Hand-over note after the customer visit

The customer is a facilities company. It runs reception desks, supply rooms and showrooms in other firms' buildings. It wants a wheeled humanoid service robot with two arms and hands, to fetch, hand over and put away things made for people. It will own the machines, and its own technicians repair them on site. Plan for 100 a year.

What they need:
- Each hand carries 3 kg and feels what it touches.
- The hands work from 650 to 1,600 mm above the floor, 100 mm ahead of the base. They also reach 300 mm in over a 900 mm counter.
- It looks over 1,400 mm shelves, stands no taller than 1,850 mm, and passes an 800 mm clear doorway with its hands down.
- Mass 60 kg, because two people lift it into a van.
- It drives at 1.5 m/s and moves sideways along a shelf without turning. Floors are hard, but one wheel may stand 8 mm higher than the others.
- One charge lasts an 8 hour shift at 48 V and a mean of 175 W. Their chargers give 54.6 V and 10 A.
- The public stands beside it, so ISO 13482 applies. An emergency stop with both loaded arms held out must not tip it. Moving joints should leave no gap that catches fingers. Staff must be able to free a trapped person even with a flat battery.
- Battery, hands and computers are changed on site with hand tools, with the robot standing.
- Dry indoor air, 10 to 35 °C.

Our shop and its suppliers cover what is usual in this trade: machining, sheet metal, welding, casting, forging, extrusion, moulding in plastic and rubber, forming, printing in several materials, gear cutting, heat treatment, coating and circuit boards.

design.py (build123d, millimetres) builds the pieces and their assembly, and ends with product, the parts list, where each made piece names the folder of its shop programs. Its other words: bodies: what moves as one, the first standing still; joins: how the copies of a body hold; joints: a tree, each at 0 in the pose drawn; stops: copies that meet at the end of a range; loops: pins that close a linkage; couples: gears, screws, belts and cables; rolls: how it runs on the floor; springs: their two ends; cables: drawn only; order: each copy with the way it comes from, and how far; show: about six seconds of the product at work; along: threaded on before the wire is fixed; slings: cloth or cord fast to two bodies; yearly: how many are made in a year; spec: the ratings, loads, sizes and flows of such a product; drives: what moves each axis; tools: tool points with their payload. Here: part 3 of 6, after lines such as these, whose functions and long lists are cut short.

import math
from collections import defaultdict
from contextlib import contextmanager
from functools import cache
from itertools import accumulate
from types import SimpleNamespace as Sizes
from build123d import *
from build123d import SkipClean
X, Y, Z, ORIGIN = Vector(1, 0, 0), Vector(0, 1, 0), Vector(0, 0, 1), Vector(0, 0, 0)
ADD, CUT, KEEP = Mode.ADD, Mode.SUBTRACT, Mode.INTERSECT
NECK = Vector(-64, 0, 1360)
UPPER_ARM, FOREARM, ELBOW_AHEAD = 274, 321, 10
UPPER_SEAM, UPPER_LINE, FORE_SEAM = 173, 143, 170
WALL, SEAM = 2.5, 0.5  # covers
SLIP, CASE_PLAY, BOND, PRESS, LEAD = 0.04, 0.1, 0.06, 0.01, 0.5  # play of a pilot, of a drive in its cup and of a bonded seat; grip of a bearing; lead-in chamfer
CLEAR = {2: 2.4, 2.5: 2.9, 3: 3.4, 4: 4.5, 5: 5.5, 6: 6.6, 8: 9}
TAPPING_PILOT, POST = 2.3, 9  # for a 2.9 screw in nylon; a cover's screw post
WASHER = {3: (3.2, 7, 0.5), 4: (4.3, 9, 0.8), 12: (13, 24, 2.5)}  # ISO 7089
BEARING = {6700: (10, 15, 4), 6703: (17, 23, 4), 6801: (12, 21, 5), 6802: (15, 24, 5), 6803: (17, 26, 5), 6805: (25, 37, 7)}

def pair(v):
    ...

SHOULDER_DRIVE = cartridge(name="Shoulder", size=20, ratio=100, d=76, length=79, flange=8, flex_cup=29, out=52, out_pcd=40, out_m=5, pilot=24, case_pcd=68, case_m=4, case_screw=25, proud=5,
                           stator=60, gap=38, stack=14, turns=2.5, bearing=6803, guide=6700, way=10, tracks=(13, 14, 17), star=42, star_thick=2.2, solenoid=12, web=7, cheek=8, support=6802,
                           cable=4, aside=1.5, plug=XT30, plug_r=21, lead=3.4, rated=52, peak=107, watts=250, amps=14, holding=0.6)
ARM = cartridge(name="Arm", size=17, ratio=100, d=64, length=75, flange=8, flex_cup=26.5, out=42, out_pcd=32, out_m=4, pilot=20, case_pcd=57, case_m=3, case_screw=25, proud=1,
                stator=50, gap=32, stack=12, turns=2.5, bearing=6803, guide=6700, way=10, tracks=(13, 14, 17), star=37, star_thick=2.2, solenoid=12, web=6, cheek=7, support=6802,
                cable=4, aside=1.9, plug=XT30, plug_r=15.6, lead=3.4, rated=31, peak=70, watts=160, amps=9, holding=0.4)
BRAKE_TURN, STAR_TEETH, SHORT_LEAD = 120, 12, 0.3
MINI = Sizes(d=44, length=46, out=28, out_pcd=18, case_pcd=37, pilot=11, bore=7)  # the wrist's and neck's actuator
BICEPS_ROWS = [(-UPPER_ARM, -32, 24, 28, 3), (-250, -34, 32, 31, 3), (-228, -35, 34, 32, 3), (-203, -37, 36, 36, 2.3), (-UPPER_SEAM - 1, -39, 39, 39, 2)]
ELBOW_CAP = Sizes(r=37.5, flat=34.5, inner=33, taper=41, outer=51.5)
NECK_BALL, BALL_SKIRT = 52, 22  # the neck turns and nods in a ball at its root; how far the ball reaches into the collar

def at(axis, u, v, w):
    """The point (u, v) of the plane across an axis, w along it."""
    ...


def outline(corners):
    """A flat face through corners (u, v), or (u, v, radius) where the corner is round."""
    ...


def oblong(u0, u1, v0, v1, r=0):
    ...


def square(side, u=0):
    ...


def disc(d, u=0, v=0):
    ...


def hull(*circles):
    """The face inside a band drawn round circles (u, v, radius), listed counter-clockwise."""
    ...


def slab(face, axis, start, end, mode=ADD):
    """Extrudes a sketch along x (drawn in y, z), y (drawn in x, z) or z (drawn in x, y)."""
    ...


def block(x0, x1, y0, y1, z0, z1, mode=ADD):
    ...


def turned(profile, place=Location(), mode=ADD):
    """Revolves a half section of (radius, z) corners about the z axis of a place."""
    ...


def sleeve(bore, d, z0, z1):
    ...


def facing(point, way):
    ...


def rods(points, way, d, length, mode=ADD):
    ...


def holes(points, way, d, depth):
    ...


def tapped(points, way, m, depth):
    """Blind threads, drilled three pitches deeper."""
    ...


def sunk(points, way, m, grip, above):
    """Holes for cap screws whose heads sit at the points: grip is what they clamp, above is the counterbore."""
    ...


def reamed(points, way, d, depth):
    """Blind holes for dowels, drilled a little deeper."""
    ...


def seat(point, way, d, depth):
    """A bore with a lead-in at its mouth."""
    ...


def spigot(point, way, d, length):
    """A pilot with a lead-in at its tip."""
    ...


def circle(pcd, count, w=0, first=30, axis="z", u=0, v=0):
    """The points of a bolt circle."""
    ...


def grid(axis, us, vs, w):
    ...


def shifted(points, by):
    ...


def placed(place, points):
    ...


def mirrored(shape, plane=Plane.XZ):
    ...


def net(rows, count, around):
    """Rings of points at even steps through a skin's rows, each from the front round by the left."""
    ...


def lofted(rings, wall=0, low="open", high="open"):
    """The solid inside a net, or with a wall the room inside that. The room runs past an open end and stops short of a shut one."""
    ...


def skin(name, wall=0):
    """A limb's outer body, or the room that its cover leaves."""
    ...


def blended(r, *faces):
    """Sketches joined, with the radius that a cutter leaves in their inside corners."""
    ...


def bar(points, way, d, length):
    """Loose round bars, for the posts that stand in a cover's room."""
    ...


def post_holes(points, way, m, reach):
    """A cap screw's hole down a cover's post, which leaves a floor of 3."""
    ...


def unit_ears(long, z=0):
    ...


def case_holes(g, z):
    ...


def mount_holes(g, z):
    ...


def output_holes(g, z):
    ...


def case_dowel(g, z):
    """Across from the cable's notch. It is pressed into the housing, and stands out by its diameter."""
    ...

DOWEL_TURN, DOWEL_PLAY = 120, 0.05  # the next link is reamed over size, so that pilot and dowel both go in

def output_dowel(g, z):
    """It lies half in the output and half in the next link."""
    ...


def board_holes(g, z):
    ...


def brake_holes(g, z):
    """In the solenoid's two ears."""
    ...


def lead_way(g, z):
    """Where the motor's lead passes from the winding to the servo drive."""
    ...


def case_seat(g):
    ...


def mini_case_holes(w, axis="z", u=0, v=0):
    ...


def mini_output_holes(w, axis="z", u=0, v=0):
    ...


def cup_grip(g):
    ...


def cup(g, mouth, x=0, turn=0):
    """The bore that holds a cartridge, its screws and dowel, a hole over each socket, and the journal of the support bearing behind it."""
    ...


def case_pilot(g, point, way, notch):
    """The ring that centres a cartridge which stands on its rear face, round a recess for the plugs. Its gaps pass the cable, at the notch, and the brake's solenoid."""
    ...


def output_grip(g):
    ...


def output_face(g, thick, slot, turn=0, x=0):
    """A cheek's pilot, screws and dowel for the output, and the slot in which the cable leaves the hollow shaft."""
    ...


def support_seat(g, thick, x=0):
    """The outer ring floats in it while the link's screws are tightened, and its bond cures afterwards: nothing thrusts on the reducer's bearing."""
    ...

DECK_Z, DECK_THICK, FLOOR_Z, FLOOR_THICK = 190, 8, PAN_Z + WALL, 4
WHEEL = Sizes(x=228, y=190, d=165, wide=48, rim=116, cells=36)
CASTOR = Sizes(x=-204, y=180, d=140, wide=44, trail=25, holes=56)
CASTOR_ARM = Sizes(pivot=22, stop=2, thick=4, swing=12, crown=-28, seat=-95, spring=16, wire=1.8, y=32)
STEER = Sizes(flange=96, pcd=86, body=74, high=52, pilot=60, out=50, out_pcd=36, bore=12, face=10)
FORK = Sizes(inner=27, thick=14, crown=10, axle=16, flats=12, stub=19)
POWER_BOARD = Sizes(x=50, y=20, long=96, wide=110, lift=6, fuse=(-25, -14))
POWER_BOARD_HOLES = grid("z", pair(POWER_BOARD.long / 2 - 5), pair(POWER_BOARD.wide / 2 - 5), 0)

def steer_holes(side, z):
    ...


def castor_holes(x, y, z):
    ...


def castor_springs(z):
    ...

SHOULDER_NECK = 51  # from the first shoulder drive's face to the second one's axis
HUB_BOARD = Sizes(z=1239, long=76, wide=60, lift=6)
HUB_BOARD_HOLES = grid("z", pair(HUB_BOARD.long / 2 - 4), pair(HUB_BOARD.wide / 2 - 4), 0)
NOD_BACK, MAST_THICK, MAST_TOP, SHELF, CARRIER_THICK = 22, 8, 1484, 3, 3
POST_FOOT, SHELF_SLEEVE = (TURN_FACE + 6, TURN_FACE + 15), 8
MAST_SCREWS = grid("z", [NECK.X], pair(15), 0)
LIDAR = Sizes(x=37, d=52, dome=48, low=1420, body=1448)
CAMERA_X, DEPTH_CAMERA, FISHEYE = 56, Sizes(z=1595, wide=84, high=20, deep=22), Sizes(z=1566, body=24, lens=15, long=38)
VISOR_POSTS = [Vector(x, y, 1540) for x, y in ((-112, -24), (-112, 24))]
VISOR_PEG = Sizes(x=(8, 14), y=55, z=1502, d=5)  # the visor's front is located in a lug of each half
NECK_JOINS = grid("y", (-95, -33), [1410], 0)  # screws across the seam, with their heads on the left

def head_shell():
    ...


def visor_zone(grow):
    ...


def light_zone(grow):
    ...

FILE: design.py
@cache
def head_half():
    """Half of the head's back, of the neck, and of the ball at its root."""
    inside, middle, post, peg = skin("head", WALL / 2), -SEAM / 2, VISOR_POSTS[:1], VISOR_PEG
    with BuildPart() as part, SkipClean():
        add(head_shell())
        block(-170, 110, -100, middle, NECK.Z, 1650, KEEP)
        slab(visor_zone(0.15), "y", -100, 100, CUT)
        with BuildPart():
            with Locations(NECK):
                Sphere(NECK_BALL, rotation=(0, 0, 90))
                Sphere(NECK_BALL - WALL, rotation=(0, 0, 90), mode=CUT)
            block(-130, 0, -60, middle, NECK.Z - BALL_SKIRT, NECK.Z + 60, KEEP)
            add(inside, mode=CUT)
        add(Solid.make_box(88, 80, SHELF, Plane((-130, middle - 80, MAST_TOP))) & inside)
        add([boss & inside for boss in bar(post, -Z, POST, 60) + bar(NECK_JOINS, -Y, POST - 1, 45)])
        add(Solid.make_box(peg.x[1] - peg.x[0], 40, 12, Plane((peg.x[0], -peg.y - 34, peg.z - 6))) & inside)
        holes([(peg.x[0], -peg.y, peg.z)], X, peg.d + 0.4, peg.x[1] - peg.x[0])
        holes([MAST_SCREWS[0] + Z * MAST_TOP], Z, SHELF_SLEEVE + 0.3, SHELF)
        holes([(-92, 0, MAST_TOP)], Z, 14, SHELF)
        post_holes(post, -Z, 3, 80)
        holes([(LIDAR.x, 0, LIDAR.low)], Z, LIDAR.dome + 1.5, 30)
    return part.part


def make_right_head_shell():
    with BuildPart() as part, SkipClean():
        add(head_half())
        holes(NECK_JOINS, -Y, TAPPING_PILOT, 9)
    return part.part


def make_left_head_shell():
    with BuildPart() as part, SkipClean():
        add(mirrored(head_half()))
        post_holes(NECK_JOINS, Y, 3, 45)
    return part.part


def make_visor():
    c, peg = DEPTH_CAMERA, VISOR_PEG
    roots = grid("x", pair(peg.y), [peg.z], peg.x[1] + 1)
    with BuildPart() as part, SkipClean():
        add(head_shell())
        slab(visor_zone(-0.15), "y", -100, 100, KEEP)
        slab(light_zone(0.6), "y", -100, 100, CUT)
        add([post & skin("head", WALL / 2) for post in bar(VISOR_POSTS, Z, POST, 90) + bar(roots, X, POST - 1, 70)])
        for root in roots:
            spigot(root, -X, peg.d, root.X - peg.x[0] + 1)
        holes(VISOR_POSTS, Z, TAPPING_PILOT, 12)
        holes([(LIDAR.x, 0, LIDAR.low)], Z, LIDAR.dome + 1.5, 30)
        slab(hull(((c.high - c.wide) / 2, c.z, c.high / 2 + 0.6), ((c.wide - c.high) / 2, c.z, c.high / 2 + 0.6)), "x", CAMERA_X, 110, CUT)
        holes([(CAMERA_X, 0, FISHEYE.z)], X, FISHEYE.lens + 2, 60)
    return part.part


@cache
def make_right_light_guide():
    with BuildPart() as part, SkipClean():
        add(head_shell())
        slab(light_zone(0.3), "y", -100, -SEAM / 2, KEEP)
        slab(visor_zone(0), "y", -100, 0, KEEP)
    return part.part


def make_left_light_guide():
    return mirrored(make_right_light_guide())


# ================================================================ arm: cups, yokes and cheeks have the joint's middle as origin, its axis as z, and their link along x
SHOULDER_CUP = Sizes(ring=82, half=26)
SHOULDER_YOKE = Sizes(r=27, half=21, slab=42, end=51, relief=48, seat=56, screws=grid("z", [46.5], pair(11), 0), posts=grid("z", [31], pair(14), 0))
TWIST_FACE = SHOULDER_YOKE.seat + ARM.length
TUBE = Sizes(d=52, bore=45, end=52, spigot=12, screws=58)
TUBE.long = UPPER_ARM - TUBE.end - TWIST_FACE
ELBOW_CUP = Sizes(ring=70, mouth=23, half=23, posts=44, screws=19, turns=(-25, 25), grip=1.2)
CAP_SCREWS = Sizes(pcd=38, first=60, grip=1.5)
ELBOW_YOKE = Sizes(r=22, slab=39, end=47, y=(4, 26), neck=14, seat=88, disc=7, screws=grid("z", [43], (9.5, 20.5), 0), posts=[(72, 7), (46, 13)])
TURN_OUT = ELBOW_YOKE.seat + ARM.length
ELBOW_FLEX, TURN_NOTCH = 135, 150
BULB_SLOT, BULB_JOIN = 27, grid("x", pair(32), (-149, -159), 0)


def cable_z(g):
    """Where a cartridge's socket lies along a joint's axis."""
    return g.half + g.plug_z


def make_shoulder_cup():
    g, c = SHOULDER_DRIVE, SHOULDER_CUP
    with BuildPart() as part:
        rods([Z * (1 - g.half)], Z, c.ring, c.half + g.half - 1)
        slab(blended(9, disc(c.ring), oblong(0, SHOULDER_NECK, *pair(c.half))), "z", *pair(c.half))
        cup(g, c.half)
        spigot(X * SHOULDER_NECK, X, g.pilot - SLIP, 2)
        sunk(circle(g.out_pcd, 6, SHOULDER_NECK - 7, 0, "x"), X, g.out_m, 7, 90)  # the driver comes through the far wall
        reamed(circle(g.out_pcd, 1, SHOULDER_NECK, -30, "x"), -X, g.out_m + DOWEL_PLAY, g.out_dowel / 2 + 0.5)
        slab(hull((0, 0, 4.3), (0, cable_z(g), 4.3)), "x", g.d / 2 - 2, SHOULDER_NECK + 2, CUT)
    return part.part


def make_shoulder_band():
    """The strip that shows in the shoulder's slot; it hides the cup and its access holes."""
    r = SHOULDER_CUP.ring / 2
    with BuildPart() as part:
        turned([(r + 0.1, -25.5), (r + 4.5, -25.5), (r + 6, -14), (r + 6, 14), (r + 4.5, 25.5), (r + 0.1, 25.5)])
        slab(outline([(18, -70), (70, -70), (70, 70), (18, 70)]), "z", -30, 30, CUT)
    return part.part


def shoulder_cheek():
    y = SHOULDER_YOKE
    return (hull((0, 0, y.r), (y.slab - 3, 4 - y.half, 4), (y.slab - 3, y.half - 4, 4)) + oblong(y.slab - 12, y.end, *pair(y.half), 4)).face()


def make_shoulder_yoke():
    g, y, top = SHOULDER_DRIVE, SHOULDER_YOKE, SHOULDER_DRIVE.half + SHOULDER_DRIVE.cheek
    with BuildPart() as part:
        slab(blended(9, disc(ARM.d + 2), oblong(*pair(y.half), -g.half, g.half)), "x", y.slab, y.end)
        rods([X * y.end], X, ARM.d, y.seat - y.end)
        slab(shoulder_cheek(), "z", g.half, top)
        block(y.slab, y.relief, -40, 40, *pair(28), CUT)
        output_face(g, g.cheek, 30)
        slab(hull((28, 0, 3.3), (y.seat + 4, 0, 3.3)), "z", 37, top, CUT)
        case_pilot(ARM, X * y.seat, X, Z)
        sunk(circle(ARM.case_pcd, 6, y.seat - 5, 0, "x"), X, ARM.case_m, 5, 3)
        reamed(circle(ARM.case_pcd, 1, y.seat, -90, "x"), -X, ARM.case_m, ARM.case_m + 0.5)
        tapped(shifted(y.screws, Z * -g.half), Z, 4, 9.5)
        holes(shifted(y.posts, Z * top), -Z, 3, g.cheek)
    return part.part


def make_shoulder_cheek():
    g, y = SHOULDER_DRIVE, SHOULDER_YOKE
    with BuildPart() as part:
        slab(shoulder_cheek(), "z", -g.half, -g.half - g.cheek)
        support_seat(g, g.cheek)
        sunk(shifted(y.screws, Z * (-g.half - 4)), Z, 4, 4, 4)
        holes(shifted(y.posts, Z * -g.half), -Z, 3, g.cheek)
    return part.part


def bulb_posts(side):
    return [Vector(side * (SHOULDER_DRIVE.half + SHOULDER_DRIVE.cheek), p.Y, -p.X) for p in SHOULDER_YOKE.posts]


def make_bulb(side):
    """Half of the upper arm's cover, from the shoulder, with the torso toward +y. The slot lets it rise past the cup's neck."""
    posts = bar(bulb_posts(side), X * side, POST - 1, 30) + bar(BULB_JOIN, X * side, POST - 1, 40)
    with BuildPart() as part, SkipClean():
        add(skin("bulb"))
        block(*sorted((side * SEAM / 4, side * 80)), -60, 60, -170, 60, KEEP)
        add(skin("bulb", WALL).cut(*posts), mode=CUT)
        slab(oblong(*pair(BULB_SLOT), -9, 80, 6), "y", -70, 0, CUT)
        slab(outline([(0, -9), (24, -42, 6), (70, -48), (70, 70), (0, 70)]), "x", *pair(BULB_SLOT), CUT)
        add(Solid.make_box(100, 100, SEAM, Plane((-50, -50, -UPPER_LINE))) - skin("bulb", SEAM), mode=CUT)
        post_holes(bulb_posts(side), X * side, 3, 30)
        if side > 0:
            post_holes(BULB_JOIN, X, 3, 50)
        else:
            holes(BULB_JOIN, -X, TAPPING_PILOT, 10)
    return part.part


def make_drive_bulb():
    return make_bulb(1)


def make_bearing_bulb():
    return make_bulb(-1)


def arm_tube_profile():
    g, r, bore = ARM, TUBE.d / 2, TUBE.bore / 2
    return [(g.way / 2, -2), ((g.pilot - SLIP) / 2 - LEAD, -2), ((g.pilot - SLIP) / 2, LEAD - 2), ((g.pilot - SLIP) / 2, 0), (g.out / 2, 0), (r, 4), (r, TUBE.long),
            (bore + LEAD, TUBE.long), (bore, TUBE.long - LEAD), (bore, 6), (g.way / 2, 6)]


def tube_screws():
    return circle(TUBE.d, 4, TUBE.long + TUBE.end - TUBE.screws, 0)


def make_arm_tube():
    with BuildPart() as part:
        turned(arm_tube_profile())
        holes(output_holes(ARM, 0), Z, CLEAR[4], 6)
        holes(output_dowel(ARM, 0), Z, ARM.out_m + DOWEL_PLAY, 6)
        for p in tube_screws():
            turned([(0, 1), (4.48, 1), (4.48, 0), (2.25, -2.23), (2.25, -5), (0, -5)], facing(p, Vector(p.X, p.Y)), CUT)
    return part.part


def barrel_screws(r):
    """Four in the front of the elbow's barrel, in the cup's axes: each a point at this radius, and the way outward."""
    ways = [Y.rotate(Axis.Z, turn) for turn in ELBOW_CUP.turns]
    return [(way * r + Z * z, way) for way in ways for z in pair(ELBOW_CUP.screws)]


def elbow_posts(way):
    return grid("y", [ELBOW_CUP.posts], pair(13), way * ELBOW_CUP.half - ELBOW_AHEAD)


def make_elbow_cup():
    g, c, centre = ARM, ELBOW_CUP, Vector(TUBE.end, -ELBOW_AHEAD, 0)
    with BuildPart() as part:
        rods([Z * (1 - g.half)], Z, c.ring, c.mouth + g.half - 1)
        slab(blended(6.5, disc(c.ring), oblong(0, TUBE.end, -c.half - ELBOW_AHEAD, c.half - ELBOW_AHEAD)), "z", *pair(c.half))
        cup(g, c.mouth)
        spigot(centre, X, TUBE.bore - SLIP, TUBE.spigot)
        holes([centre + X * TUBE.spigot], -X, 28, TUBE.spigot + 12)
        slab(hull((0, -6, 4.3), (0, cable_z(g), 4.3)), "x", g.d / 2 - 2, TUBE.end + TUBE.spigot, CUT)
        for way in pair(1):
            tapped(elbow_posts(way), Y * -way, 3, 6)
        for p in circle(TUBE.bore, 4, TUBE.screws, 0, "x", -ELBOW_AHEAD):
            holes([p], Vector(TUBE.screws, -ELBOW_AHEAD, 0) - p, 4, 10)
        for point, way in barrel_screws(c.ring / 2):
            holes([point], -way, 2, 4)
    return part.part


def biceps_posts(side, way):
    return [Vector(p.Y + ELBOW_AHEAD, p.Z, p.X - UPPER_ARM) for p in elbow_posts(way) if p.Z * side > 0]


@cache
def make_right_biceps_cover():
    """From the upper arm's seam down to the barrel of the elbow."""
    barrel = lambda wall, half: bar([(ELBOW_AHEAD, -half, -UPPER_ARM)], Y, 2 * (ELBOW_CAP.r - wall), 2 * half)
    posts = [post for way in pair(1) for post in bar(biceps_posts(-1, way), X * way, POST - 1, 20)]
    with BuildPart() as part, SkipClean():
        add([skin("biceps"), *barrel(0, ELBOW_CAP.inner - 1)])
        block(-50, 60, -45, -SEAM / 4, -320, -150, KEEP)
        add(lofted(net(BICEPS_ROWS, 20, 24), WALL, low="shut").cut(*posts), mode=CUT)
        add(barrel(2, 40), mode=CUT)
        for way in pair(1):
            post_holes(biceps_posts(-1, way), X * way, 3, 20)
        for p, w in barrel_screws(ELBOW_CUP.ring / 2)[::2]:
            point, way = Vector(p.Y + ELBOW_AHEAD, p.Z, p.X - UPPER_ARM), Vector(w.Y, 0, w.X)
            rods([point], way, 7, 1.5)
            sunk([point + way * ELBOW_CUP.grip], -way, 2, 2, 3)
    return part.part


def make_left_biceps_cover():
    return mirrored(make_right_biceps_cover())


def cap_screws(z):
    return circle(CAP_SCREWS.pcd, 3, z, CAP_SCREWS.first)


def disc_screws():
    """Two in the forearm's front, in the yoke's axes: each a point on the rim of its disc, and the way outward."""
    ways = [Y.rotate(Axis.X, 180 + turn) for turn in pair(30)]
    return [(Vector(ELBOW_YOKE.seat - ELBOW_YOKE.disc / 2, ELBOW_AHEAD, 0) + way * ARM.d / 2, way) for way in ways]


def elbow_cheek():
    y = ELBOW_YOKE
    return hull((0, 0, y.r), (y.end - 4, y.y[0] + 3, 4), (y.end - 4, y.y[1] - 4, 4))


def make_elbow_yoke():
    g, y = ARM, ELBOW_YOKE
    with BuildPart() as part:
        half = [(y.slab, g.half), (y.end, g.half), (y.end, g.half - 5, 6.5), (64, y.neck, 9), (y.seat - y.disc, y.neck, 6.5), (y.seat - y.disc, 22), (y.seat - 3, 22)]
        slab(outline(half + [(c[0], -c[1], *c[2:]) for c in half[::-1]]), "y", *y.y)
        slab(elbow_cheek(), "z", g.half, g.half + g.cheek)
        rods([(y.seat - y.disc, ELBOW_AHEAD, 0)], X, g.d, y.disc)
        output_face(g, g.cheek, y.end)
        case_pilot(g, (y.seat, ELBOW_AHEAD, 0), X, Y.rotate(Axis.X, TURN_NOTCH))
        sunk(circle(g.case_pcd, 6, y.seat - 5, 0, "x", ELBOW_AHEAD), X, g.case_m, 5, 50)
        holes(circle(g.case_pcd, 1, y.seat, -30, "x", ELBOW_AHEAD), -X, g.case_m, y.disc)
        holes([(y.seat, -4.5, 8.5)], -X, 10, y.disc)
        tapped(shifted(y.screws, Z * -g.half), Z, 3, 8)
        tapped([(x, y.y[1], side * z) for x, z in y.posts for side in pair(1)], -Y, 3, 8)
        holes(cap_screws(g.half), Z, 2, g.cheek)
        for point, way in disc_screws():
            tapped([point], -way, 2, 5)
    return part.part


def make_elbow_cheek():
    g = ARM
    with BuildPart() as part:
        slab(elbow_cheek(), "z", -g.half, -g.half - g.cheek)
        support_seat(g, g.cheek)
        sunk(shifted(ELBOW_YOKE.screws, Z * (-g.half - 4)), Z, 3, 4, 3)
        holes(cap_screws(-g.half), -Z, 2, g.cheek)
    return part.part


def forearm_posts(side):
    return [Vector(-ELBOW_YOKE.y[1], side * z, -x) for x, z in ELBOW_YOKE.posts]


@cache
def make_right_forearm_cover():
    """From the elbow's cap down to the forearm's seam. The notch in front lets the arm fold."""
    c, fold = ELBOW_CAP, Vector(0, 1).rotate(Axis.Z, -ELBOW_FLEX)
    cap = lambda wall: [(0, c.inner - 2 - wall), (c.r - wall, c.inner - 2 - wall), (c.r - wall, c.taper, 6), (c.flat - wall, c.outer - wall, 3 - wall / 2), (0, c.outer - wall)]
    upright = lambda p: Vector(-p.Y, p.Z, -p.X)  # from the yoke's axes
    caps, (front, out) = [upright(p) for p in cap_screws(-ARM.half - ARM.cheek)], [upright(p) for p in disc_screws()[1]]
    with BuildPart() as room, SkipClean():
        add(skin("forearm", 2))
        turned(cap(2), facing(ORIGIN, -Y))
        add(bar(forearm_posts(-1), -X, POST - 1, 30) + bar(caps, -Y, 7, 5) + bar([front], out, 7, 12), mode=CUT)
    with BuildPart() as part, SkipClean():
        add(skin("forearm"))
        turned(cap(0), facing(ORIGIN, -Y))
        block(-60, 50, -60, -SEAM / 4, -180, 50, KEEP)
        add(room.part, mode=CUT)
        holes([Y * c.inner], -Y, 2 * c.r + 2, 2 * c.inner)
        edge = Vector(-fold.Y, fold.X) * -29
        slab(outline([(0, 0), (edge.X, edge.Y), (edge.X + 70 * fold.X, edge.Y + 70 * fold.Y), (70, 0)]), "y", *pair(c.inner), CUT)
        block(-60, 0, *pair(c.inner), -14, 0, CUT)
        post_holes(forearm_posts(-1), -X, 3, 30)
        sunk(shifted(caps, Y * -CAP_SCREWS.grip), Y, 2, 2, 4)
        sunk([front + out * 2], -out, 2, 3, 12)
    return part.part


def make_left_forearm_cover():
    return mirrored(make_right_forearm_cover())


# ---------------------------------------------------------------- wrist, from its centre, with the back of the hand toward -y
WRIST_TOP = FOREARM - TURN_OUT
WRIST = Sizes(ring=(43, 52), d=83, web=(18, 23), seat=20.5, back=-20, bars=(24, 28), cheek=(34, 41), cross=24, barrel=58, out=-26, journal=12, hub=14)
# The flex belt is a 5MGT-300-9 with carbon cords; it pulls 460 N at the joint's peak torque. Each pulley has one flange, on opposite sides
PULLEY = Sizes(driving=20, driven=30, centres=87.1, belt=(24.6, 33.6), tooth=1.9, back=1.9, flange=1.4)
HAND_CONVERTER = Sizes(z=127, size=(26, 30, 12, 0, True))
# The hand's cable enters the cross by a window, and reaches the tilt actuator's hollow shaft in a groove under its back
CROSS_WAY = Sizes(wide=13, deep=4.5, long=15, window=5.8, spread=3, rise=1.5, cable=2.9, aside=2.3)
# Both wrist cables come down through a slot in the frame, and lie round the rear trunnion in a loop that winds up and unwinds with the flex
WRIST_LOOP = Sizes(slot=16, tilt=-31, hand=-27, r=18, turns=range(150, 301, 30))
CUFF_BAND, DOME = 62, Sizes(r=21, rise=7)
CHEEK_SCREWS, CUFF_POSTS = pair(7.5), (116, 138)
STRAP = Sizes(thick=7, r=23, stem=15, foot=(-58, -49), grip=5.5, screws=[(x, -8) for x in pair(17.5)] + [(x, -44) for x in pair(10.5)])
HAND_FLANGE = Sizes(pcd=31.5, pilot=20, dowel=5)


def pulley_radius(teeth):
    """Over the teeth; the cords lie 0.57 further out."""
    return teeth * 5 / math.tau - 0.57


def belt_band(out):
    """The face inside a line that runs round both pulleys, this far outside their teeth."""
    return hull((0, 0, pulley_radius(PULLEY.driven) + out), (0, PULLEY.centres, pulley_radius(PULLEY.driving) + out))


def belt_middle(z):
    """Half the distance between the belt's two runs at a height."""
    low, high = (pulley_radius(teeth) for teeth in (PULLEY.driven, PULLEY.driving))
    return low + (high - low) * z / PULLEY.centres


def converter_place():
    return Plane((WRIST.web[0], 0, HAND_CONVERTER.z), x_dir=Y, z_dir=-X).location


def make_wrist_frame():
    w, g, top = WRIST, ARM, WRIST_TOP
    with BuildPart() as part:
        slab(oblong(*pair(w.bars[1]), w.ring[1], top), "x", w.back, w.web[1])
        slab(oblong(*pair(w.bars[0]), w.ring[1], top - 6, 6.3), "x", w.back, w.web[0], CUT)
        slab(disc(w.d) & oblong(*pair(w.cheek[0]), -50, 50), "z", *w.ring)
        spigot(Z * top, Z, g.pilot - SLIP, 2)
        sunk(output_holes(g, top - 6), Z, 4, 6, top)
        holes(circle(g.out_pcd, 1, top, -DOWEL_TURN), -Z, g.out_m + DOWEL_PLAY, 6)
        holes([Z * (top + 2)], -Z, g.way, 8)
        holes([(w.web[0], 0, PULLEY.centres)], X, MINI.out + 2, 6)
        block(w.seat, w.web[1], -30, 30, PULLEY.centres - 21, PULLEY.centres + 21, CUT)  # the screws' heads lie behind the belt; a key passes beside it
        holes(mini_case_holes(w.web[0], "x", 0, PULLEY.centres), X, CLEAR[4], 6)  # wide, so that the actuator shifts 0.75 each way to tension the belt
        holes(grid("x", pair(14), CUFF_POSTS, w.web[0]) + placed(converter_place(), unit_ears(HAND_CONVERTER.size[0])), X, 3, 6)
        for y in pair(belt_middle(sum(w.ring) / 2)):
            slab(hull((w.web[1] + 2.2, y, 3.2), (40, y, 3.2)), "z", *w.ring, CUT)
        slab(hull((-28, WRIST_LOOP.slot, 3.2), (-40, WRIST_LOOP.slot, 3.2)), "z", *w.ring, CUT)
        for way in pair(1):
            tapped(grid("x", CHEEK_SCREWS, [sum(w.ring) / 2], way * w.cheek[0]), X * -way, 4, 8.5)
    return part.part


def cuff_posts(side):
    return grid("x", [side * 14], CUFF_POSTS, WRIST.web[1])


def make_right_cuff():
    with BuildPart() as part:
        add(skin("cuff"))
        block(-50, 50, -50, -SEAM / 4, 0, 200, KEEP)
        add(skin("cuff", WALL).cut(*bar(cuff_posts(-1), X, POST - 1, 30)), mode=CUT)
        post_holes(cuff_posts(-1), X, 3, 30)
        slab(oblong(WRIST.cross, PULLEY.belt[1] + 0.9, -belt_middle(WRIST.ring[1]) - PULLEY.back - 0.8, 0, 0.9), "z", 0, PULLEY.centres, CUT)  # room for the belt
        turned(sleeve(WRIST.d - 0.4, 100, CUFF_BAND - SEAM, CUFF_BAND + SEAM), mode=CUT)
    return part.part


def make_left_cuff():
    return mirrored(make_right_cuff())


def make_wrist_cheek():
    w = WRIST
    with BuildPart() as part:
        slab(outline([(-23, -23, 22), (23, -23, 22), (23, 8, 30), (13, w.ring[1]), (-13, w.ring[1]), (-23, 8, 30)]), "x", *w.cheek)
        seat(X * w.cheek[0], X, BEARING[6801][1], BEARING[6801][2])
        holes([X * w.cheek[0]], X, 17, 5.6)
        sunk(grid("x", CHEEK_SCREWS, [sum(w.ring) / 2], w.cheek[0] + 3), -X, 4, 3, 4)
    return part.part


def make_wrist_dome():
    """The bulge on the wrist's front; it is bonded to that cheek."""
    r, rise = DOME.r, DOME.rise
    with BuildPart() as part:
        with BuildSketch(Plane.XZ):
            with BuildLine():
                Polyline((r, 1), (r, 0), (r - 5, 0), (r - 7, 2.5), (0, 2.5), (0, rise))
                TangentArc((0, rise), (r, 1), tangent=(1, 0))
            make_face()
        revolve(axis=Axis.Z)
    return part.part


def trunnion_flat(play=0):
    return disc(WRIST.hub + play) & oblong(-10, 10, -10, WRIST.hub / 2 - 0.8 + play / 2)


def make_wrist_cross():
    w, c, floor = WRIST, CROSS_WAY, WRIST.out + MINI.length
    with BuildPart() as part:
        slab(disc(w.barrel) & oblong(*pair(w.cross), -40, 40), "y", w.out + 3, floor + 6)
        slab(trunnion_flat(), "x", 0, w.cheek[0])
        rods([ORIGIN], -X, w.hub, w.cheek[0])
        for way in pair(1):
            spigot(X * way * w.cheek[0], X * way, w.journal + PRESS, BEARING[6801][2])
        seat(Y * (w.out + 3), Y, MINI.d, floor - w.out - 3)
        sunk(mini_case_holes(floor + 3, "y"), -Y, 3, 3, 3)
        holes([(-w.cross, 13, 0)], X, 8.5, 10)
        slab(hull((-c.long, 0, c.wide / 2), (0, 0, c.wide / 2)), "y", floor, floor + c.deep, CUT)
        slab(hull(*((floor + c.rise, z, c.window / 2) for z in pair(c.spread))), "x", -w.cross, -c.long - 2, CUT)
    return part.part


def make_pulley(driving):
    """The actuator's pulley has a hub with a bolt circle; the cross's has a bore with a flat."""
    teeth, end = PULLEY.driving if driving else PULLEY.driven, PULLEY.belt[1] + 0.1
    r = pulley_radius(teeth)
    with BuildPart() as part:
        slab(disc(2 * r), "x", WRIST.cross, end)
        holes(circle(2 * r - 0.8, teeth, WRIST.cross, 0, "x"), X, 3, 10)
        slab(disc(2 * (r + PULLEY.flange)), "x", *((end, end + 0.6) if driving else (WRIST.cross, PULLEY.belt[0] - 0.1)))
        if driving:
            slab(disc(MINI.out), "x", WRIST.web[0] + 1, WRIST.cross)
            sunk(mini_output_holes(WRIST.web[0] + 10.5, "x"), -X, 3, 10, 7)
        else:
            slab(trunnion_flat(BOND), "x", 0, 40, CUT)
    return part.part


def make_belt():
    """Its teeth are drawn as a band on the straight runs, and left out in the pulleys' grooves"""
    with BuildPart() as part:
        slab(belt_band(PULLEY.back) - belt_band(-PULLEY.tooth), "x", *PULLEY.belt)
        for z, teeth in ((0, PULLEY.driven), (PULLEY.centres, PULLEY.driving)):
            holes([(WRIST.cross, 0, z)], X, 2 * pulley_radius(teeth), 10)
    return part.part


def strap_outline():
    return blended(10, disc(2 * STRAP.r), oblong(*pair(STRAP.stem), STRAP.foot[0], 0))


def flange_holes(z):
    return circle(HAND_FLANGE.pcd, 4, z, 45)


def strap_screws(y):
    return [Vector(x, y, z) for x, z in STRAP.screws]


def make_wrist_strap():
    s, outer = STRAP, WRIST.out - STRAP.thick
    with BuildPart() as part:
        slab(strap_outline(), "y", outer, WRIST.out)
        slab(outline([(-s.stem, outer), (s.stem, outer), (s.stem, WRIST.out + 2, 4.2), (s.r, -16, 6), (s.r, 19, 12), (-s.r, 19, 12), (-s.r, -16, 6), (-s.stem, WRIST.out + 2, 4.2)]), "z", *s.foot)
        spigot(Y * WRIST.out, Y, MINI.pilot - SLIP, 1.5)
        sunk(mini_output_holes(WRIST.out - 4, "y"), Y, 3, 4, 3)
        holes([Y * outer], Y, MINI.bore, 9)
        slab(hull((0, 0, 2.3), (0, -40, 2.3)), "y", outer, WRIST.out + 2, CUT)
        slab(hull((0, PALM.cable, 3.3), (0, -16, 3.3)), "z", *s.foot, CUT)
        seat(Z * s.foot[0], Z, HAND_FLANGE.pilot, 3)
        sunk(flange_holes(s.foot[0] + s.grip), -Z, 5, s.grip, 5)
        reamed(circle(HAND_FLANGE.pcd, 2, s.foot[0], 0), Z, HAND_FLANGE.dowel + DOWEL_PLAY, s.foot[1] - s.foot[0] - 1.5)  # one for each hand; the step keeps the dowel in
        holes(strap_screws(outer), Y, 2, s.thick)
    return part.part


def make_wrist_cap():
    outer = WRIST.out - STRAP.thick
    with BuildPart() as part:
        slab(strap_outline(), "y", outer - 2.4, outer)
        turned([(0, 0), (STRAP.r - 0.5, 0), (STRAP.r - 0.5, 2.4), (STRAP.r - 2, 3), (0, 3)], facing(Y * outer, -Y))
        sunk(strap_screws(outer - 1), Y, 2, 1, 3)
    return part.part


# ================================================================ hand
# A phalanx has its joint at the origin and that axis along x; it points to -z and has its back toward -y.
FINGER = Sizes(half=8, gap=5.9, back=-8.5, floor=-6, relief=(-6.8, -4), ear=6, round=4, first=51, second=24, tip=25, axle=4)
# Two sizes of worm-gear servo, each held at its neck and tail so that its motor has a whole bay
# Knuckles and thumb: a 12 mm motor, 2.6 mN m x 1100 x 0.42 = 1.2 N m. Middle joints and thumb tip: a 10 mm motor, 1.5 mN m x 700 x 0.4 = 0.42 N m, or 17 N on the second phalanx's end.
SERVO = Sizes(r=5.5, long=39.5, hub=7, stud=4.7, pins=(10, 37), pin_y=-3.5)
KNUCKLE_SERVO = Sizes(r=6.5, long=49, bay=(14, 45), top=7.5, screws=(12, 47))
SERVO_TORQUE = {"Knuckle servo": (1.2, 2), "Finger servo": (0.4, 0.7)}  # rated and peak, N m
LINK = Sizes(x=(4.2, 5.4), pin=2, eye=1.8, tongue=5.7, crank=Vector(-2.6, 3))  # the link pulls 240 N at the peak torque, with the finger curled
LINK.long = (LINK.crank - Vector(SERVO.stud, FINGER.second)).length
KNUCKLES = {"index": (31, -148), "middle": (10.3, -152), "ring": (-10.3, -151), "little": (-31, -145)}
KNUCKLE_Y, FINGER_REST = -5, (4, 6)
THUMB = Sizes(x=40, z=-80, reach=24, first=62, tip=46, half=9.5, gap=6.6, back=-13, belly=8, start=-8.5, swing=25, out=17, bend=14)
THUMB_LEAD = Sizes(at=Vector(THUMB.reach - 6, -4.5, 4.3), d=2.5)  # a hole that keeps the sleeved lead off the gripping side
PALM = Sizes(top=-58, wall=-70, back=-16, floor=KNUCKLE_Y - SERVO.r, rim=8, relief=(-139.5, -145.5), posts=20.65, cable=5.4, end=-133)
PALM_EDGE = [(29, -58), (35, -72, 40), (42, -106, 90), (42, -154, 5), (12, -162, 40)]
PALM_BOSSES, PALM_PADS = [*((x, -127.5) for x in pair(PALM.posts)), (-PALM.posts, -79)], [(x, -82) for x in pair(13)]
PAD_LEAD = -2.5
BACK_SCREWS = [(-30, -88), (30, -94), (-35, -128), (35, -128)]
PADS = {"Fingertip pad": (14, 15.5, 4.5, 6.5), "Finger pad": (16, 32, 2, 3), "Thumb pad": (18, 30, 2, 3), "Thumb tip pad": (16, 30, 3.5, 7), "Palm pad": (23, 34, 2, 3)}
HAND_BOARD = Sizes(y=3.2, z=-104, long=66, wide=32)  # it lies over the servos
HAND_PLUGS = {"wrist": (0, -12), "fingers": [(x, 12) for x in (24.3, 8.1, -8.1, -24.3)], "thumbs": [(x, -12) for x in (18, -18)]}
HAND_BOARD_HOLES = grid("z", pair(PALM.posts), [0], 0)


def servo_pins(x, z=0, way=1):
    return grid("x", [SERVO.pin_y], [z + way * station for station in SERVO.pins], x)


def servo_neck(r, end):
    """A servo's round nose, still without the bore for its output, and its body as far as it fits a finger's channel."""
    slab(disc(2 * r), "x", -4, 4)
    block(-4, 4, *pair(SERVO.r), 0, 8)
    block(*pair(FINGER.gap - 0.1), *pair(SERVO.r), 7, end)


def make_finger_servo():
    with BuildPart() as part:
        servo_neck(SERVO.r, SERVO.long)
        rods([(-4, SERVO.stud, 0)], X, 3.2, 8)
        holes([X * -6], X, SERVO.hub + 0.1, 12)
        rods([(4, SERVO.stud, 0)], X, LINK.pin, 1.6)
        holes(servo_pins(-6), X, 2, 12)
    return part.part


def make_knuckle_servo():
    k = KNUCKLE_SERVO
    with BuildPart() as part:
        servo_neck(k.r, k.long)
        slab(outline([(-k.r, -SERVO.r), (k.r, -SERVO.r), (k.r, k.top, 3), (-k.r, k.top, 3)]), "z", *k.bay)
        holes([X * -6], X, SERVO.hub + 0.1, 12)
        holes(grid("y", [0], k.screws, -SERVO.r), Y, 2, 4)
    return part.part


def make_finger_servo_output():
    with BuildPart() as part:
        rods([X * (0.1 - FINGER.gap)], X, SERVO.hub, FINGER.gap + 3.9)
        axle_hole("x")
    return part.part


def axle_hole(axis, u=0):
    """The broached square in which an axle is bonded."""
    slab(square(FINGER.axle + BOND, u), axis, *pair(FINGER.half), CUT)


def phalanx_bar(half, back, radius, z0, z1):
    """The blank of a phalanx: a bar with a rounded back."""
    slab(outline([(-half, back, radius), (half, back, radius), (half, FINGER.ear), (-half, FINGER.ear)]), "z", z0, z1)


def ear_end(z, way):
    """Corners of a round ear on the joint at z, the way that it points along z."""
    f = FINGER
    return [(f.back - 3, z - way * 0.3), (-f.ear, z - way * 0.3), (-f.ear, z + way * f.ear, f.ear), (f.ear, z + way * f.ear, f.ear)]


def short_end(z, way):
    """Corners of an end that stops short of the joint at z, but for the back."""
    f = FINGER
    return [(f.ear, z - way * 7), (-f.ear - 0.4, z - way * 7, 2.2), (-f.ear - 0.4, z - way * 0.3), (f.back - 3, z - way * 0.3)]


def make_first_phalanx():
    f = FINGER
    with BuildPart() as part:
        phalanx_bar(f.half, f.back, f.round, -f.first, f.ear)
        slab(outline(ear_end(0, 1) + short_end(-f.first, -1)), "x", *pair(f.half), KEEP)
        block(*pair(f.gap), f.floor, 10, -f.first, 10, CUT)
        slab(oblong(*pair(f.gap), f.relief[1], 10, 3), "y", f.relief[0], f.floor, CUT)  # for the knuckle servo's nose
        axle_hole("x")
        holes(servo_pins(-f.half, -f.first), X, 2, 2 * f.half)
    return part.part


def make_second_phalanx():
    f = FINGER
    with BuildPart() as part:
        phalanx_bar(f.half, f.back, f.round, -f.second - f.ear, f.ear)
        slab(outline(ear_end(0, 1) + ear_end(-f.second, -1)[::-1]), "x", *pair(f.half), KEEP)
        block(*pair(f.gap), f.floor, 10, -f.second - 10, 10, CUT)
        axle_hole("x")
        holes([(-f.half, 0, -f.second)], X, 2, 2 * f.half)
    return part.part


def fingertip(long, start, belly):
    """The blank of a last phalanx: a bar with a round end."""
    f = FINGER
    slab(outline([(-f.half, start), (-f.half, -long, f.half - 0.5), (f.half, -long, f.half - 0.5), (f.half, start)]), "y", f.back, belly)


def round_back(part, start):
    rim = part.faces().sort_by(Axis.Y)[0].edges()
    fillet([e for e in rim if e.center().Z < start - 1], FINGER.round)


def make_fingertip():
    f, r = FINGER, LINK.tongue
    with BuildPart() as part:
        fingertip(f.tip, -0.3, 1)
        round_back(part, -0.3)
        slab(outline([(-f.ear - 0.4, 1), (-f.ear - 0.4, -7, 2.2), (5, -7), (5, 1)]), "x", *pair(f.half), CUT)
        slab(outline([(-r, r, r), (-r, -0.3), (-7, -0.3), (-7, -8), (1, -8), (5.3, -3, 5), (5.3, r, 5.3)]), "x", 0.2 - f.gap, 4)
        holes([X * -f.half], X, 2.05, 2 * f.half)
        holes([(4, LINK.crank.X, LINK.crank.Y)], -X, LINK.pin, 10)
    return part.part


def make_finger_link():
    with BuildPart() as part:
        slab(blended(1, disc(2 * LINK.eye), disc(2 * LINK.eye, LINK.long), oblong(0, LINK.long, -1.1, 1.1)), "z", 0, LINK.x[1] - LINK.x[0])
        holes(grid("z", (0, LINK.long), [0], 0), Z, LINK.pin + 0.05, 2)
    return part.part


def make_thumb_base():
    """A cross link: ears for the swing about z at the origin, and ears for the thumb's first bend about y."""
    f, reach = FINGER, THUMB.reach
    with BuildPart() as part:
        slab(outline([(-f.ear, -f.ear, f.ear), (8, -f.half), (reach + f.ear, -f.half), (reach + f.ear, f.half), (8, f.half), (-f.ear, f.ear, f.ear)]), "z", *pair(f.half))
        slab(outline([(-8, -f.half), (16, -f.half), (reach + f.ear, -f.ear, 5.5), (reach + f.ear, f.ear, 5.5), (16, f.half), (-8, f.half)]), "y", *pair(f.half), KEEP)
        slab(oblong(-12, 8, *pair(f.gap), 2.2), "y", -10, 10, CUT)
        slab(oblong(reach - 8.5, 40, *pair(f.gap), 2.2), "z", -10, 10, CUT)
        axle_hole("z")
        axle_hole("y", reach)
        holes([THUMB_LEAD.at], -X, THUMB_LEAD.d, 13)
    return part.part


def thumb_screws():
    return grid("y", [0], [-z for z in KNUCKLE_SERVO.screws], -SERVO.r - 3)

def make_thumb_phalanx():
    """A channel for the servo that lifts it, with ears for the tip."""
    f, t = FINGER, THUMB
    with BuildPart() as part:
        slab(outline([(-t.half, t.back, 5), (t.half, t.back, 5), (t.half, t.belly), (-t.half, t.belly)]), "z", -t.first - f.ear, t.start)
        slab(outline([(t.back - 1, t.start), (3, t.start), (t.belly, t.start - 3), (t.belly, 14 - t.first), (f.ear, 8 - t.first), (f.ear, -t.first - f.ear, f.ear), (-f.ear, -t.first - f.ear, f.ear),
                      (-f.ear, 0.3 - t.first), (t.back - 1, 0.3 - t.first)]), "x", *pair(t.half), KEEP)
        slab(oblong(*pair(t.gap), -KNUCKLE_SERVO.bay[1] - 2.5, 0, 2.2), "y", -SERVO.r, 10, CUT)
        block(*pair(f.gap), -SERVO.r, 10, -t.first, 0, CUT)
        block(*pair(f.gap), f.floor, 10, -t.first - 10, 8 - t.first, CUT)
        slab(square(f.axle + BOND).moved(Pos(0, -t.first)), "x", *pair(t.half), CUT)
        sunk(thumb_screws(), Y, 2, 3, 5)
    return part.part


def make_thumb_tip():
    """It houses the servo that bends it."""
    f = FINGER
    with BuildPart() as part:
        fingertip(THUMB.tip, -0.3, f.ear)
        round_back(part, -0.3)
        slab(outline([(-f.ear - 0.4, 1), (-f.ear - 0.4, -7, 2.2), (f.ear + 1, -7), (f.ear + 1, 1)]), "x", *pair(f.half), CUT)
        slab(oblong(*pair(f.gap), -SERVO.long - 2, 10, 2.2), "y", f.floor, 10, CUT)
        holes(servo_pins(-f.half, 0, -1), X, 2, 2 * f.half)
    return part.part


def make_tactile_module(wide, long, thick, end):
    """A pad of magnetised silicone over Hall sensors, stuck on at y = 0, from z = 0 down."""
    with BuildPart() as part:
        slab(outline([(-wide / 2, 0, 2.5), (-wide / 2, -long, end), (wide / 2, -long, end), (wide / 2, 0, 2.5)]), "y", 0, thick)
        chamfer(part.faces().sort_by(Axis.Y)[-1].edges(), min(thick / 2, 2))
    return part.part


def palm_outline(inset=0):
    half = [(c[0] - inset, *c[1:]) for c in PALM_EDGE]
    return outline([(-c[0], *c[1:]) for c in half] + half[::-1])


def thumb_notch(grow=0):
    return oblong(THUMB.x - 8.6 - grow, 60, THUMB.z - 9 - grow, THUMB.z + 9 + grow, 2.2)


def palm_servo_screws(y):
    return [Vector(x, y, z + s) for x, z in KNUCKLES.values() for s in KNUCKLE_SERVO.screws] + [Vector(THUMB.x - s, y, THUMB.z) for s in KNUCKLE_SERVO.screws]


def make_right_palm():
    p = PALM
    with BuildPart() as part:
        slab(palm_outline(), "y", p.back, p.rim)
        slab(palm_outline() & oblong(-50, 50, p.wall, p.top), "y", p.rim, -p.back)
        side = [(32, p.wall, 4), (39.6, -104, 60), (39.6, -170)]
        slab(outline([(-c[0], *c[1:]) for c in side] + side[::-1]), "y", p.floor, p.rim, CUT)
        step = [(50, -170), (50, p.relief[0]), (p.posts + 1, p.relief[0], 6.2), (p.posts - 7, p.relief[1], 6.2)]
        slab(outline([(-c[0], *c[1:]) for c in step] + step[::-1]), "y", -13.8, 20, CUT)
        slab(thumb_notch(), "y", -20, 20, CUT)
        rods([(q.X, p.floor, HAND_BOARD.z) for q in HAND_BOARD_HOLES], Y, 6, HAND_BOARD.y - p.floor)
        rods([(x, p.floor, z) for x, z in PALM_BOSSES], Y, 6, p.rim - p.floor)
        spigot(Z * p.top, Z, HAND_FLANGE.pilot - SLIP, 2.5)
        tapped(flange_holes(p.top), -Z, 5, 8)
        reamed(circle(HAND_FLANGE.pcd, 1, p.top, 0), -Z, HAND_FLANGE.dowel, 6.5)
        holes([(0, p.cable, p.top + 3)], -Z, 7, 16)
        sunk(palm_servo_screws(p.floor - 3), Y, 2, 3, 2.5)
        holes([(x, p.back, z) for x, z in BACK_SCREWS], Y, 2, p.floor - p.back)
        tapped([(q.X, HAND_BOARD.y, HAND_BOARD.z) for q in HAND_BOARD_HOLES], -Y, 2, 6)
        tapped([(x, p.rim, z) for x, z in PALM_BOSSES], -Y, 2, 6)
    return part.part


def make_left_palm():
    return mirrored(make_right_palm(), Plane.YZ)


def make_right_hand_back():
    """The crowned plate on the back of the hand, with its bay toward the wrist."""
    with BuildPart() as part:
        half = [(22, -61, 1.5), (29.5, -61, 2), (40.5, -104, 90), (39.5, -149, 9), (10, -155, 50)]
        slab(outline([(-c[0], *c[1:]) for c in half] + half[::-1] + [(20, -86, 13), (-20, -86, 13)]), "y", PALM.back - 7, PALM.back)
        slab(outline([(-46, PALM.back + 1), (-46, PALM.back - 2), (0, PALM.back - 7.5, 170), (46, PALM.back - 2), (46, PALM.back + 1)]), "z", -170, -50, KEEP)
        slab(thumb_notch(0.3), "y", -30, 0, CUT)
        sunk([(x, PALM.back - 1, z) for x, z in BACK_SCREWS], Y, 2, 1, 8)
    return part.part


def make_left_hand_back():
    return mirrored(make_right_hand_back(), Plane.YZ)


def make_right_palm_cover():
    p = PALM
    with BuildPart() as part:
        slab(palm_outline(0.3) & oblong(-50, 50, p.end, p.wall - 0.3), "y", p.rim, p.rim + 3.5)
        block(-39, 39, HAND_BOARD.y, p.rim, p.end, p.end + 2)
        slab(thumb_notch(0.3), "y", 0, 20, CUT)
        half = [(32.5, HAND_BOARD.z - 17, 2), (32.5, HAND_BOARD.z + 4, 2), (27, HAND_BOARD.z + 17, 2)]
        slab(outline([(-c[0], *c[1:]) for c in half[::-1]] + half), "y", p.rim, p.rim + 1.5, CUT)  # over the board's plugs
        block(-5.5, 5.5, p.rim, p.rim + 2.2, p.wall - 2, p.wall, CUT)  # for the grommet
        sunk([(x, p.rim + 1.5, z) for x, z in PALM_BOSSES], -Y, 2, 1.5, 2)
        holes([(x, p.rim, z + PAD_LEAD) for x, z in PALM_PADS], Y, 3, 4)
    return part.part


def make_left_palm_cover():
    return mirrored(make_right_palm_cover(), Plane.YZ)


def make_board(board, screws, m, pegs=(), thick=1.6):
    with BuildPart() as part:
        slab(oblong(*pair(board.long / 2), *pair(board.wide / 2), 2), "z", 0, thick)
        holes(screws, Z, m + 0.2, thick)
        for peg in pegs:
            holes([peg], Z, 2.4, thick)
    return part.part


def make_power_board():
    return make_board(POWER_BOARD, POWER_BOARD_HOLES, 3, [POWER_BOARD.fuse])


def make_hub_board():
    return make_board(HUB_BOARD, HUB_BOARD_HOLES, 3)


def make_hand_board():
    return make_board(HAND_BOARD, HAND_BOARD_HOLES, 2)


# ================================================================ assembly
PLACES, BODIES = defaultdict(list), defaultdict(list)
JOINS, JOINTS, STOPS, SPRINGS, SLINGS, COUPLES, LOOPS, DRIVES, TOOLS, CABLES, GROUPS, STEPS = [], [], [], [], [], [], [], [], [], [], [], [[]]
TRAVEL, BEND = 60, 3.05  # of a piece on its way in; of a cable, in diameters
IN_METAL, ON_ABS = "thread lock", "nylon patch lock"  # how screws are locked; the liquid would crack ABS


def plain(vector):
    return [round(c, 4) for c in vector]


class Link:
    """A set of axes on one body of the robot, in which pieces, screws, joints and cables are placed."""

    def __init__(self, body, place=Location()):
        self.body, self.place = body, place

    def __mul__(self, place):
        return Link(self.body, self.place * place)

    def axes(self, origin=ORIGIN, z=Z, x=X):
        return self * Plane(Vector(origin), x_dir=Vector(x), z_dir=Vector(z)).location

    def on(self, body):
        return Link(body, self.place)

    def point(self, p=ORIGIN):
        return (self.place * Pos(Vector(p))).position

    def way(self, v):
        return self.point(v) - self.point()

    def copy(self, name, place=Location()):
        PLACES[name].append(self.place * place)
        BODIES[self.body].append(f"{name}-{len(PLACES[name])}")
        return BODIES[self.body][-1]

    def step(self, copies, *path):
        """A step of the order: the way that the copies come from, or their path outward."""
        step = {"put": list(copies)}
        if len(path) == 1:
            step |= {"from": plain(self.way(path[0])), "travel": TRAVEL}
        elif path:
            step["path"] = [plain(self.way(move)) for move in path]
        STEPS[-1].append(step)
        return step["put"]

    def put(self, name, *path, place=Location(), **joins):
        copy, = self.step([self.copy(name, place)], *path)
        JOINS.extend([copy, other, how] for how, other in joins.items())
        return copy

    def several(self, name, points, way, towards):
        """Copies that stand at points with their z toward one way, and come from another."""
        return self.step([self.copy(name, facing(p, towards)) for p in points], way)

    def screws(self, m, length, heads, way, lock=IN_METAL):
        self.several(f"Screw M{m}x{length}, {lock}", heads, -way, -way)

    def washers(self, m, seats, way):
        """Gives the points at which the heads then sit."""
        self.several(f"Washer M{m}", seats, -way, -way)
        return shifted(seats, way * -WASHER[m][2])

    def bush(self, d, length, mouth, way, into):
        self.put(f"Cable bush {d}x{length}", way, place=facing(mouth, way), press=into)

    def tapping(self, length, heads, way):
        self.several(f"Tapping screw {length}", heads, -way, -way)

    def pins(self, d, length, ends, way, into, kind="Knurled pin"):
        JOINS.extend([pin, into, "press"] for pin in self.several(f"{kind} {d}x{length}", ends, -way, way))

    def axle(self, *into):
        """A square key along x through a servo's output and the ears on each side of it."""
        key = self.put("Finger axle", X, place=Pos(X * -FINGER.half) * Rot(0, 90, 0))
        JOINS.extend([key, other, "glue"] for other in into)

    def hinge(self, name, child, axis, span=None, at=ORIGIN, **more):
        JOINTS.append({"name": name, "type": "hinge", "on": self.body, "moves": child.body, "at": plain(child.point(at)), "axis": plain(child.way(axis)), **more})
        if span:
            JOINTS[-1]["range"] = list(span)


@contextmanager
def group(name):
    """What is built aside."""
    STEPS.append([])
    yield [f"@{name}"]
    GROUPS.append({"group": name, "steps": STEPS.pop()})


def drive(joint, by, rated, peak, speed, brake=False):
    DRIVES.append({"joint": joint, "by": list(by), "rated": rated, "peak": peak, "speed": speed, "brake": brake})


def span(low, high, pose):
    return low - pose, high - pose


def cable(d, *runs):
    """A cable through runs of corners, each run a link and its points; every corner is rounded."""
    corners = [(link.body, link.point(p)) for link, *points in runs for p in points]
    ways = [(b - a).normalized() for (_, a), (_, b) in zip(corners, corners[1:])]
    through = [(*corners[0], ways[0])]
    for (body, p), a, b in zip(corners[1:], ways, ways[1:]):
        reach = BEND * d * math.tan(math.acos(min(a.dot(b), 1)) / 2)
        through += [(body, p - a * reach, a), (body, p + b * reach, b)] if reach > 0.2 else [(body, p, b)]
    through.append((*corners[-1], ways[-1]))
    apart = [row for row, after in zip(through, through[1:]) if (after[1] - row[1]).length > 0.3] + through[-1:]
    CABLES.append({"d": d, "finish": "black rubber", "through": [[body, plain(p), plain(way)] for body, p, way in apart]})


def fit_bearing(number, inner, outer, way, shaft):
    rings = inner.step([inner.copy(f"Inner ring {number}"), outer.copy(f"Outer ring {number}")], way)
    if shaft:
        JOINS.append([rings[0], shaft, "press"])
    return rings


def fit_cartridge(g, joint, case, output, speed, sense=1):
    """Builds a cartridge aside and brings it in from its output's side. Both links have their origin on the output face."""
    rotor, name = case.on(f"{joint} rotor"), g.name
    # A reducer comes with its wave generator loose. The dowel is pressed while an anvil in the empty cup backs the output flange, so that no bearing takes the force.
    with group(f"{joint} reducer") as pinned:
        _, flexspline = case.step([case.copy(f"{name} circular spline"), output.copy(f"{name} flexspline")])
        output.pins(g.out_m, g.out_dowel, output_dowel(g, g.out_dowel / 2), -Z, flexspline, "Dowel")
    with group(f"{joint} cartridge") as built:
        housing = case.put(f"{name} housing")
        rear = fit_bearing(g.bearing, rotor * Pos(Z * (g.brake_z + 1)), case * Pos(Z * (g.brake_z + 1)), Z, None)
        stator = case.put(f"{name} stator", Z, glue=housing)
        shaft = rotor.put(f"{name} rotor shaft", Z, press=rear[0])
        magnets = rotor.put(f"{name} magnet ring", Z, glue=shaft)
        front = fit_bearing(g.bearing, rotor * Pos(Z * g.front_z), case * Pos(Z * g.front_z), Z, shaft)
        case.put(f"{name} end shield", Z, glue=front[1])
        wave = rotor.put(f"{name} wave generator", Z)
        case.step(pinned, Z)  # the rotor is turned slowly, so that the teeth mesh evenly
        case.screws(g.case_m, g.case_screw, case_holes(g, case_seat(g)), -Z)
        _, hub = case.step([case.copy(f"{name} brake"), rotor.copy(f"{name} brake hub")], -Z)
        case.screws(2, 6, brake_holes(g, g.brake_z - 2), Z)
        rotor.put(f"{name} rotor encoder", -Z, glue=hub)
        tube = output.put(f"{name} guide tube", -Z, glue=flexspline)
        guide = fit_bearing(g.guide, output * Pos(Z * g.star_z), rotor * Pos(Z * g.star_z), -Z, tube)
        output.put(f"{name} output encoder", -Z, glue=tube)
        case.put(f"{name} servo drive", -Z)
        case.screws(2.5, 12, board_holes(g, g.board_z), Z)
        case.pins(g.case_m, g.case_dowel, case_dowel(g, -g.length - g.case_m), Z, housing, "Dowel")
    JOINS.extend([[rear[1], housing, "glue"], [wave, shaft, "glue"], [hub, shaft, "glue"], [guide[1], shaft, "glue"]])
    cable(g.lead - 1, (case, *lead_way(g, g.board_z + 1.6), *lead_way(g, g.stack_z - g.turns)))
    cable(1, (case * Rot(0, 0, BRAKE_TURN), *((g.star / 2 + 2.5, y, g.board_z - z) for y, z in ((g.solenoid / 2, 3.2), (g.solenoid / 2 + 3.2, 3.2), (g.solenoid / 2 + 3.2, 0)))))
    case.hinge(rotor.body, rotor, Z)
    COUPLES.append({"follows": rotor.body, "drive": joint, "ratio": -sense * g.ratio, "between": [wave, flexspline], "unit": True})
    drive(joint, (stator, magnets), g.rated, g.peak, speed, True)
    case.step(built, Z)


def fit_support(g, cup_link, next_link, cup_copy):
    """The support bearing is pressed on while an anvil in the empty cup backs its floor; gives the outer ring."""
    behind = Pos(Z * (-g.half - BEARING[g.support][2]))
    return fit_bearing(g.support, cup_link * behind, next_link * behind, -Z, cup_copy)[1]


def fit_across(g, joint, cup_link, next_link, speed, sense=1):
    """A cartridge in its cup."""
    face = Pos(Z * g.half)
    fit_cartridge(g, joint, cup_link * face, next_link * face, speed, sense)
    cup_link.screws(g.case_m, MOUNT_SCREW[g.case_m], mount_holes(g, g.half - g.length - cup_grip(g)), Z)


MOUNT_SCREW, OUTPUT_SCREW = {3: 10, 4: 12, 5: 20}, {4: 10, 5: 10, 6: 14}


def screw_output(g, link):
    link.screws(g.out_m, OUTPUT_SCREW[g.out_m], output_holes(g, g.half + output_grip(g)), -Z)


def fit_actuator(joint, case, output, way, speed, name="Small actuator", rated=8, peak=11, brake=True):
    """A size 11 gear bears 8.9 N m on average and 11 at its repeated peak."""
    parts = case.step([case.copy(name), output.copy(f"{name} output")], way)
    drive(joint, parts, rated, peak, speed, brake)
    return parts


def fit_servo(joint, case, output, way, name="Finger servo"):
    """The speed is that of a free finger; at the rated torque it is 150 degrees a second."""
    parts = case.step([case.copy(name), output.copy(f"{name} output")], way)
    drive(joint, parts, *SERVO_TORQUE[name], 240)
    return parts


def fit_unit(link, name, long, screw=10):
    link.put(name, Z)
    link.screws(3, screw, unit_ears(long, 3), -Z)


def fit_board(link, name, board, points):
    link.several("Board spacer", points, Z, Z)
    link.put(name, Z, place=Pos(Z * board.lift))
    link.screws(3, 12, shifted(points, Z * (board.lift + 1.6)), -Z)


def rim_socket(g, out=0):
    """The socket by a cartridge's notch, or a point further out from it."""
    return Vector(g.plug_r + g.plug.wide / 2 + out, 0, g.plug_z)


def socket_top(g, back=0):
    return Vector(g.sockets[0], 0, g.board_z - g.plug.high - back)


def shaft_run(g):
    """A cable's corners from the other socket into the hollow shaft, on whose far side it has room to bend."""
    return Vector(g.plug.wide / 2 - g.plug_r, 0, g.plug_z), Vector(g.aside, 0, g.plug_z)


# ---------------------------------------------------------------- base
BASE = Link("base")
DECK_TOP, DECK_UNDER, BASE_ENDS = BASE * Pos(Z * DECK_Z), DECK_Z - DECK_THICK, (BASE, BASE * Rot(0, 0, 180))
STRIPS = {"Rear light": ("hood", 2, 19.1, 32.9, (0.1, 0.6), 1.5), "Front light": ("hood", 0, -6, 6, (0.05, 0.35), 1.5), "Bumper": ("skirt", 0, -7.4, 7.4, (0.38, 0.94), 9.5)}


def fit_wheel(side, s):
    name, actuator = side.lower(), BASE * Pos(WHEEL.x, s * WHEEL.y, DECK_Z)
    fork = Link(f"{name} fork", Pos(WHEEL.x, s * WHEEL.y, WHEEL.d / 2) * Rot(0, 0, 90 + 90 * s))
    wheel = fork.on(f"{name} wheel")
    fit_actuator(f"{name} steering", actuator, actuator.on(fork.body), Z, 180, "Steering actuator", 10, 25, False)
    BASE.screws(5, 14, steer_holes(s, DECK_Z + 6), -Z)
    fork.put("Wheel fork", -Z)
    fork.screws(5, 16, circle(STEER.out_pcd, 4, DECK_Z - STEER.face - WHEEL.d / 2 - 5, 45), Z)
    motor = fork.step([fork.copy("Hub motor stator"), wheel.copy("Hub motor rotor"), wheel.copy("Tyre")], -Y)
    for piece, y in (("Washer M12", 0), ("Axle nut", WASHER[12][2])):
        fork.put(piece, Y * (FORK.stub + 1), Z * -120, place=facing(Y * (FORK.inner + FORK.thick + y), Y))
    BASE.hinge(f"{name} steering", fork, Z, pair(140))
    fork.hinge(wheel.body, wheel, Y * -s)
    drive(wheel.body, motor[:2], 8, 20, 1250, True)
    cable(4, (fork, (0, 23, 22), (0, 56, 22), (0, 56, 91.5), (0, 0, 91.5)), (actuator, (0, 0, 70), (-44, 0, 70)),
          (DECK_TOP, (140, s * 72, 70), (140, s * 72, 14), (140, s * 42, 14)))
    cable(4, (actuator, (-STEER.body / 2, 0, 18), (-70, 0, 18)), (DECK_TOP, (104, s * 66, 12), (104, s * 22, 12), (119, s * 22, 12)))


def fit_castor(side, s):
    a, name, plate = CASTOR_ARM, f"{side.lower()} castor", BASE * Pos(CASTOR.x, s * CASTOR.y, DECK_UNDER)
    fork, arm, wheel = plate.on(name), plate.on(f"{name} arm"), Link(f"{name} wheel", Pos(CASTOR.x - CASTOR.trail, s * CASTOR.y, CASTOR.d / 2))
    parts = [plate.copy("Castor plate"), fork.copy("Castor fork"), arm.copy("Castor arm"), wheel.copy("Castor wheel")]
    for top, seat in zip(castor_springs(a.crown + 0.2), castor_springs(a.seat)):
        parts.append(fork.copy("Castor spring", Pos(seat)))
        SPRINGS.append({"copy": parts[-1], "from": [fork.body, plain(fork.point(top))], "to": [arm.body, plain(arm.point(seat))]})
    plate.step(parts, -Z)
    plate.screws(6, 16, castor_holes(0, 0, DECK_THICK), -Z)
    BASE.hinge(fork.body, fork, Z)
    fork.hinge(arm.body, arm, Y, (0, a.swing), Vector(a.pivot, 0, CASTOR.d / 2 - DECK_UNDER))
    STOPS.extend({"joint": arm.body, "at": angle, "between": [parts[2], parts[1]]} for angle in (0, a.swing))
    arm.hinge(wheel.body, wheel, Y)
